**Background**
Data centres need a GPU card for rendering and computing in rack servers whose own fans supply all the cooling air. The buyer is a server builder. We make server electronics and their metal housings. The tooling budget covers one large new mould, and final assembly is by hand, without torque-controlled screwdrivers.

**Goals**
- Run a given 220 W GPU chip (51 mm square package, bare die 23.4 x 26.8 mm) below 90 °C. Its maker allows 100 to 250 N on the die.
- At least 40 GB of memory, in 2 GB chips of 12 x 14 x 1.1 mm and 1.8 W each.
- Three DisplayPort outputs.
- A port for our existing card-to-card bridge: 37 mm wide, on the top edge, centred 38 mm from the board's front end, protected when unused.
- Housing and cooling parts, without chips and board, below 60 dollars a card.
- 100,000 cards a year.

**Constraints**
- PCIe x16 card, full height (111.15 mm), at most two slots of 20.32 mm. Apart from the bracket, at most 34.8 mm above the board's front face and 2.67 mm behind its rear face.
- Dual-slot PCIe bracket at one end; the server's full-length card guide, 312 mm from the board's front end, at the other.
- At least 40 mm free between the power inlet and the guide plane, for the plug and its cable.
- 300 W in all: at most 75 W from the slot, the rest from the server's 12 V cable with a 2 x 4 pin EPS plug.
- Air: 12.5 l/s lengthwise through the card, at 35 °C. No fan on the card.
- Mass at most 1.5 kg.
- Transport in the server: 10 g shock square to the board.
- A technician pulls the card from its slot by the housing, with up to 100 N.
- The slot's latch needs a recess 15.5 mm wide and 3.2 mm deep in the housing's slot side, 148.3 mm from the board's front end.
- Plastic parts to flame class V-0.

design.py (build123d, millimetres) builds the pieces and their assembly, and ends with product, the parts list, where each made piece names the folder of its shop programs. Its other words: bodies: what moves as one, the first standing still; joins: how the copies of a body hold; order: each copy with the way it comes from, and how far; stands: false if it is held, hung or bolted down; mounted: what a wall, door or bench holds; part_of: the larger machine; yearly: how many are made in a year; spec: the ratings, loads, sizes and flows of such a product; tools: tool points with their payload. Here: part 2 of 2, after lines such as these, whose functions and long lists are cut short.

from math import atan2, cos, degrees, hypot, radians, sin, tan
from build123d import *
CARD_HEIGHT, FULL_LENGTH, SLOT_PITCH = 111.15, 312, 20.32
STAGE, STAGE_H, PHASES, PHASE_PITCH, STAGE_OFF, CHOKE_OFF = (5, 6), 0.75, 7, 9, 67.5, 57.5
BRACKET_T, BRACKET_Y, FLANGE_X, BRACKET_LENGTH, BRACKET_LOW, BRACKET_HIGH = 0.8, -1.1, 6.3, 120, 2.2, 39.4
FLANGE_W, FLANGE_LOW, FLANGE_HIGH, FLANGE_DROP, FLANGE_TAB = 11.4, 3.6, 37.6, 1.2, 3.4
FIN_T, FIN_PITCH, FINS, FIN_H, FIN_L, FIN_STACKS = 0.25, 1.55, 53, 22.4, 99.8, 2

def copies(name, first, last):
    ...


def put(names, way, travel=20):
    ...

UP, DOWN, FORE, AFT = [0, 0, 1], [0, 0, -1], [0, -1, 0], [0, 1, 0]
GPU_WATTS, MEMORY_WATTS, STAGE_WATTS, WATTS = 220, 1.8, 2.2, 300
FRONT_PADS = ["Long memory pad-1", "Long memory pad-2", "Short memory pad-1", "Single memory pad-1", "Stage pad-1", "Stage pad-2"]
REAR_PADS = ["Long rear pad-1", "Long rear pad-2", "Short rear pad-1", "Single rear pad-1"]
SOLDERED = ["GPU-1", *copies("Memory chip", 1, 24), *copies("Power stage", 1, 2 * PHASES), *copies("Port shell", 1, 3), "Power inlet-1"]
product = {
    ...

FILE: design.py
    "joins": [
        *[[name, "Board-1", "solder"] for name in SOLDERED],
        *[[name, "Vapour chamber-1", "solder"] for name in copies("Main fins", 1, FIN_STACKS)],
        ["Front fins-1", "Frame-1", "glue"],
        ["Thermal paste-1", "Vapour chamber-1", "glue"],
        ["Backplate film-1", "Backplate-1", "glue"],
        ["Spring film-1", "Spring plate-1", "glue"],
        ["Bridge cover-1", "Board-1", "snap"],
        *[[name, "Frame-1", "glue"] for name in FRONT_PADS + copies("Deck pad", 1, 4)],
        *[[name, "Backplate-1", "glue"] for name in REAR_PADS],
        ["Roof seal-1", "Shroud-1", "glue"],
    ],
    "order": [
        {"put": ["Board-1"]},
        put(copies("Memory chip", 13, 24), DOWN),
        put(["GPU-1", *copies("Memory chip", 1, 12), *copies("Power stage", 1, 2 * PHASES)], UP),
        *[put([f"Port shell-{i}", f"Port insert-{i}"], UP) for i in (1, 2, 3)],
        put(["Power inlet-1"], UP),
        {"group": "frame", "steps": [{"put": ["Frame-1"]}, put(["Front fins-1"], UP, 30), put(FRONT_PADS, DOWN), put(copies("Deck pad", 1, 4), UP)]},
        put(["@frame"], UP, 30),
        {"group": "sink", "steps": [{"put": ["Vapour chamber-1"]}, *[put([name], UP) for name in copies("Main fins", 1, FIN_STACKS)], put(["Thermal paste-1"], DOWN)]},
        put(["@sink"], UP, 40),
        {"group": "spring", "steps": [{"put": ["Spring plate-1"]}, put(["Spring film-1"], UP)]},
        put(["@spring"], DOWN),
        put(copies("Spring screw", 1, 4), DOWN),
        {"group": "shroud", "steps": [{"put": ["Shroud-1"]}, put(["Roof seal-1"], DOWN, 30)]},
        put(["@shroud"], UP, 30),
        put(copies("Shroud screw", 1, 6), DOWN, 25),
        {"group": "back", "steps": [{"put": ["Backplate-1"]}, put(["Backplate film-1"], UP), put(REAR_PADS, UP)]},
        put(["@back"], DOWN),
        put(copies("Board screw", 1, 9), DOWN),
        put(["Bracket-1"], FORE),
        put(copies("Bracket screw", 1, 4), FORE),
        put(["Extender-1"], AFT),
        put(copies("Extender screw", 1, 2), AFT),
        put(["Bridge cover-1"], [-1, 0, 0]),
    ],
    "stands": False,
    "mounted": ["Bracket-1"],
    "part_of": "server",
    "spec": {
        "size": [FLANGE_X + BRACKET_LENGTH, FULL_LENGTH - BRACKET_Y + BRACKET_T + FLANGE_W, BRACKET_HIGH + FLANGE_DROP], "grams": 1140, "volts": 12, "watts": WATTS,
        "mates": [["Board-1", "PCIe card"], ["Bracket-1", "PCIe bracket"]],
        "swap": {"pull": [-1, 0, 0], "grip": "Shroud-1", "tools": True},
        "air": {"in": AFT, "watts": WATTS, "rise": 20, "m_s": 3, "inlet": 35},
    },
}
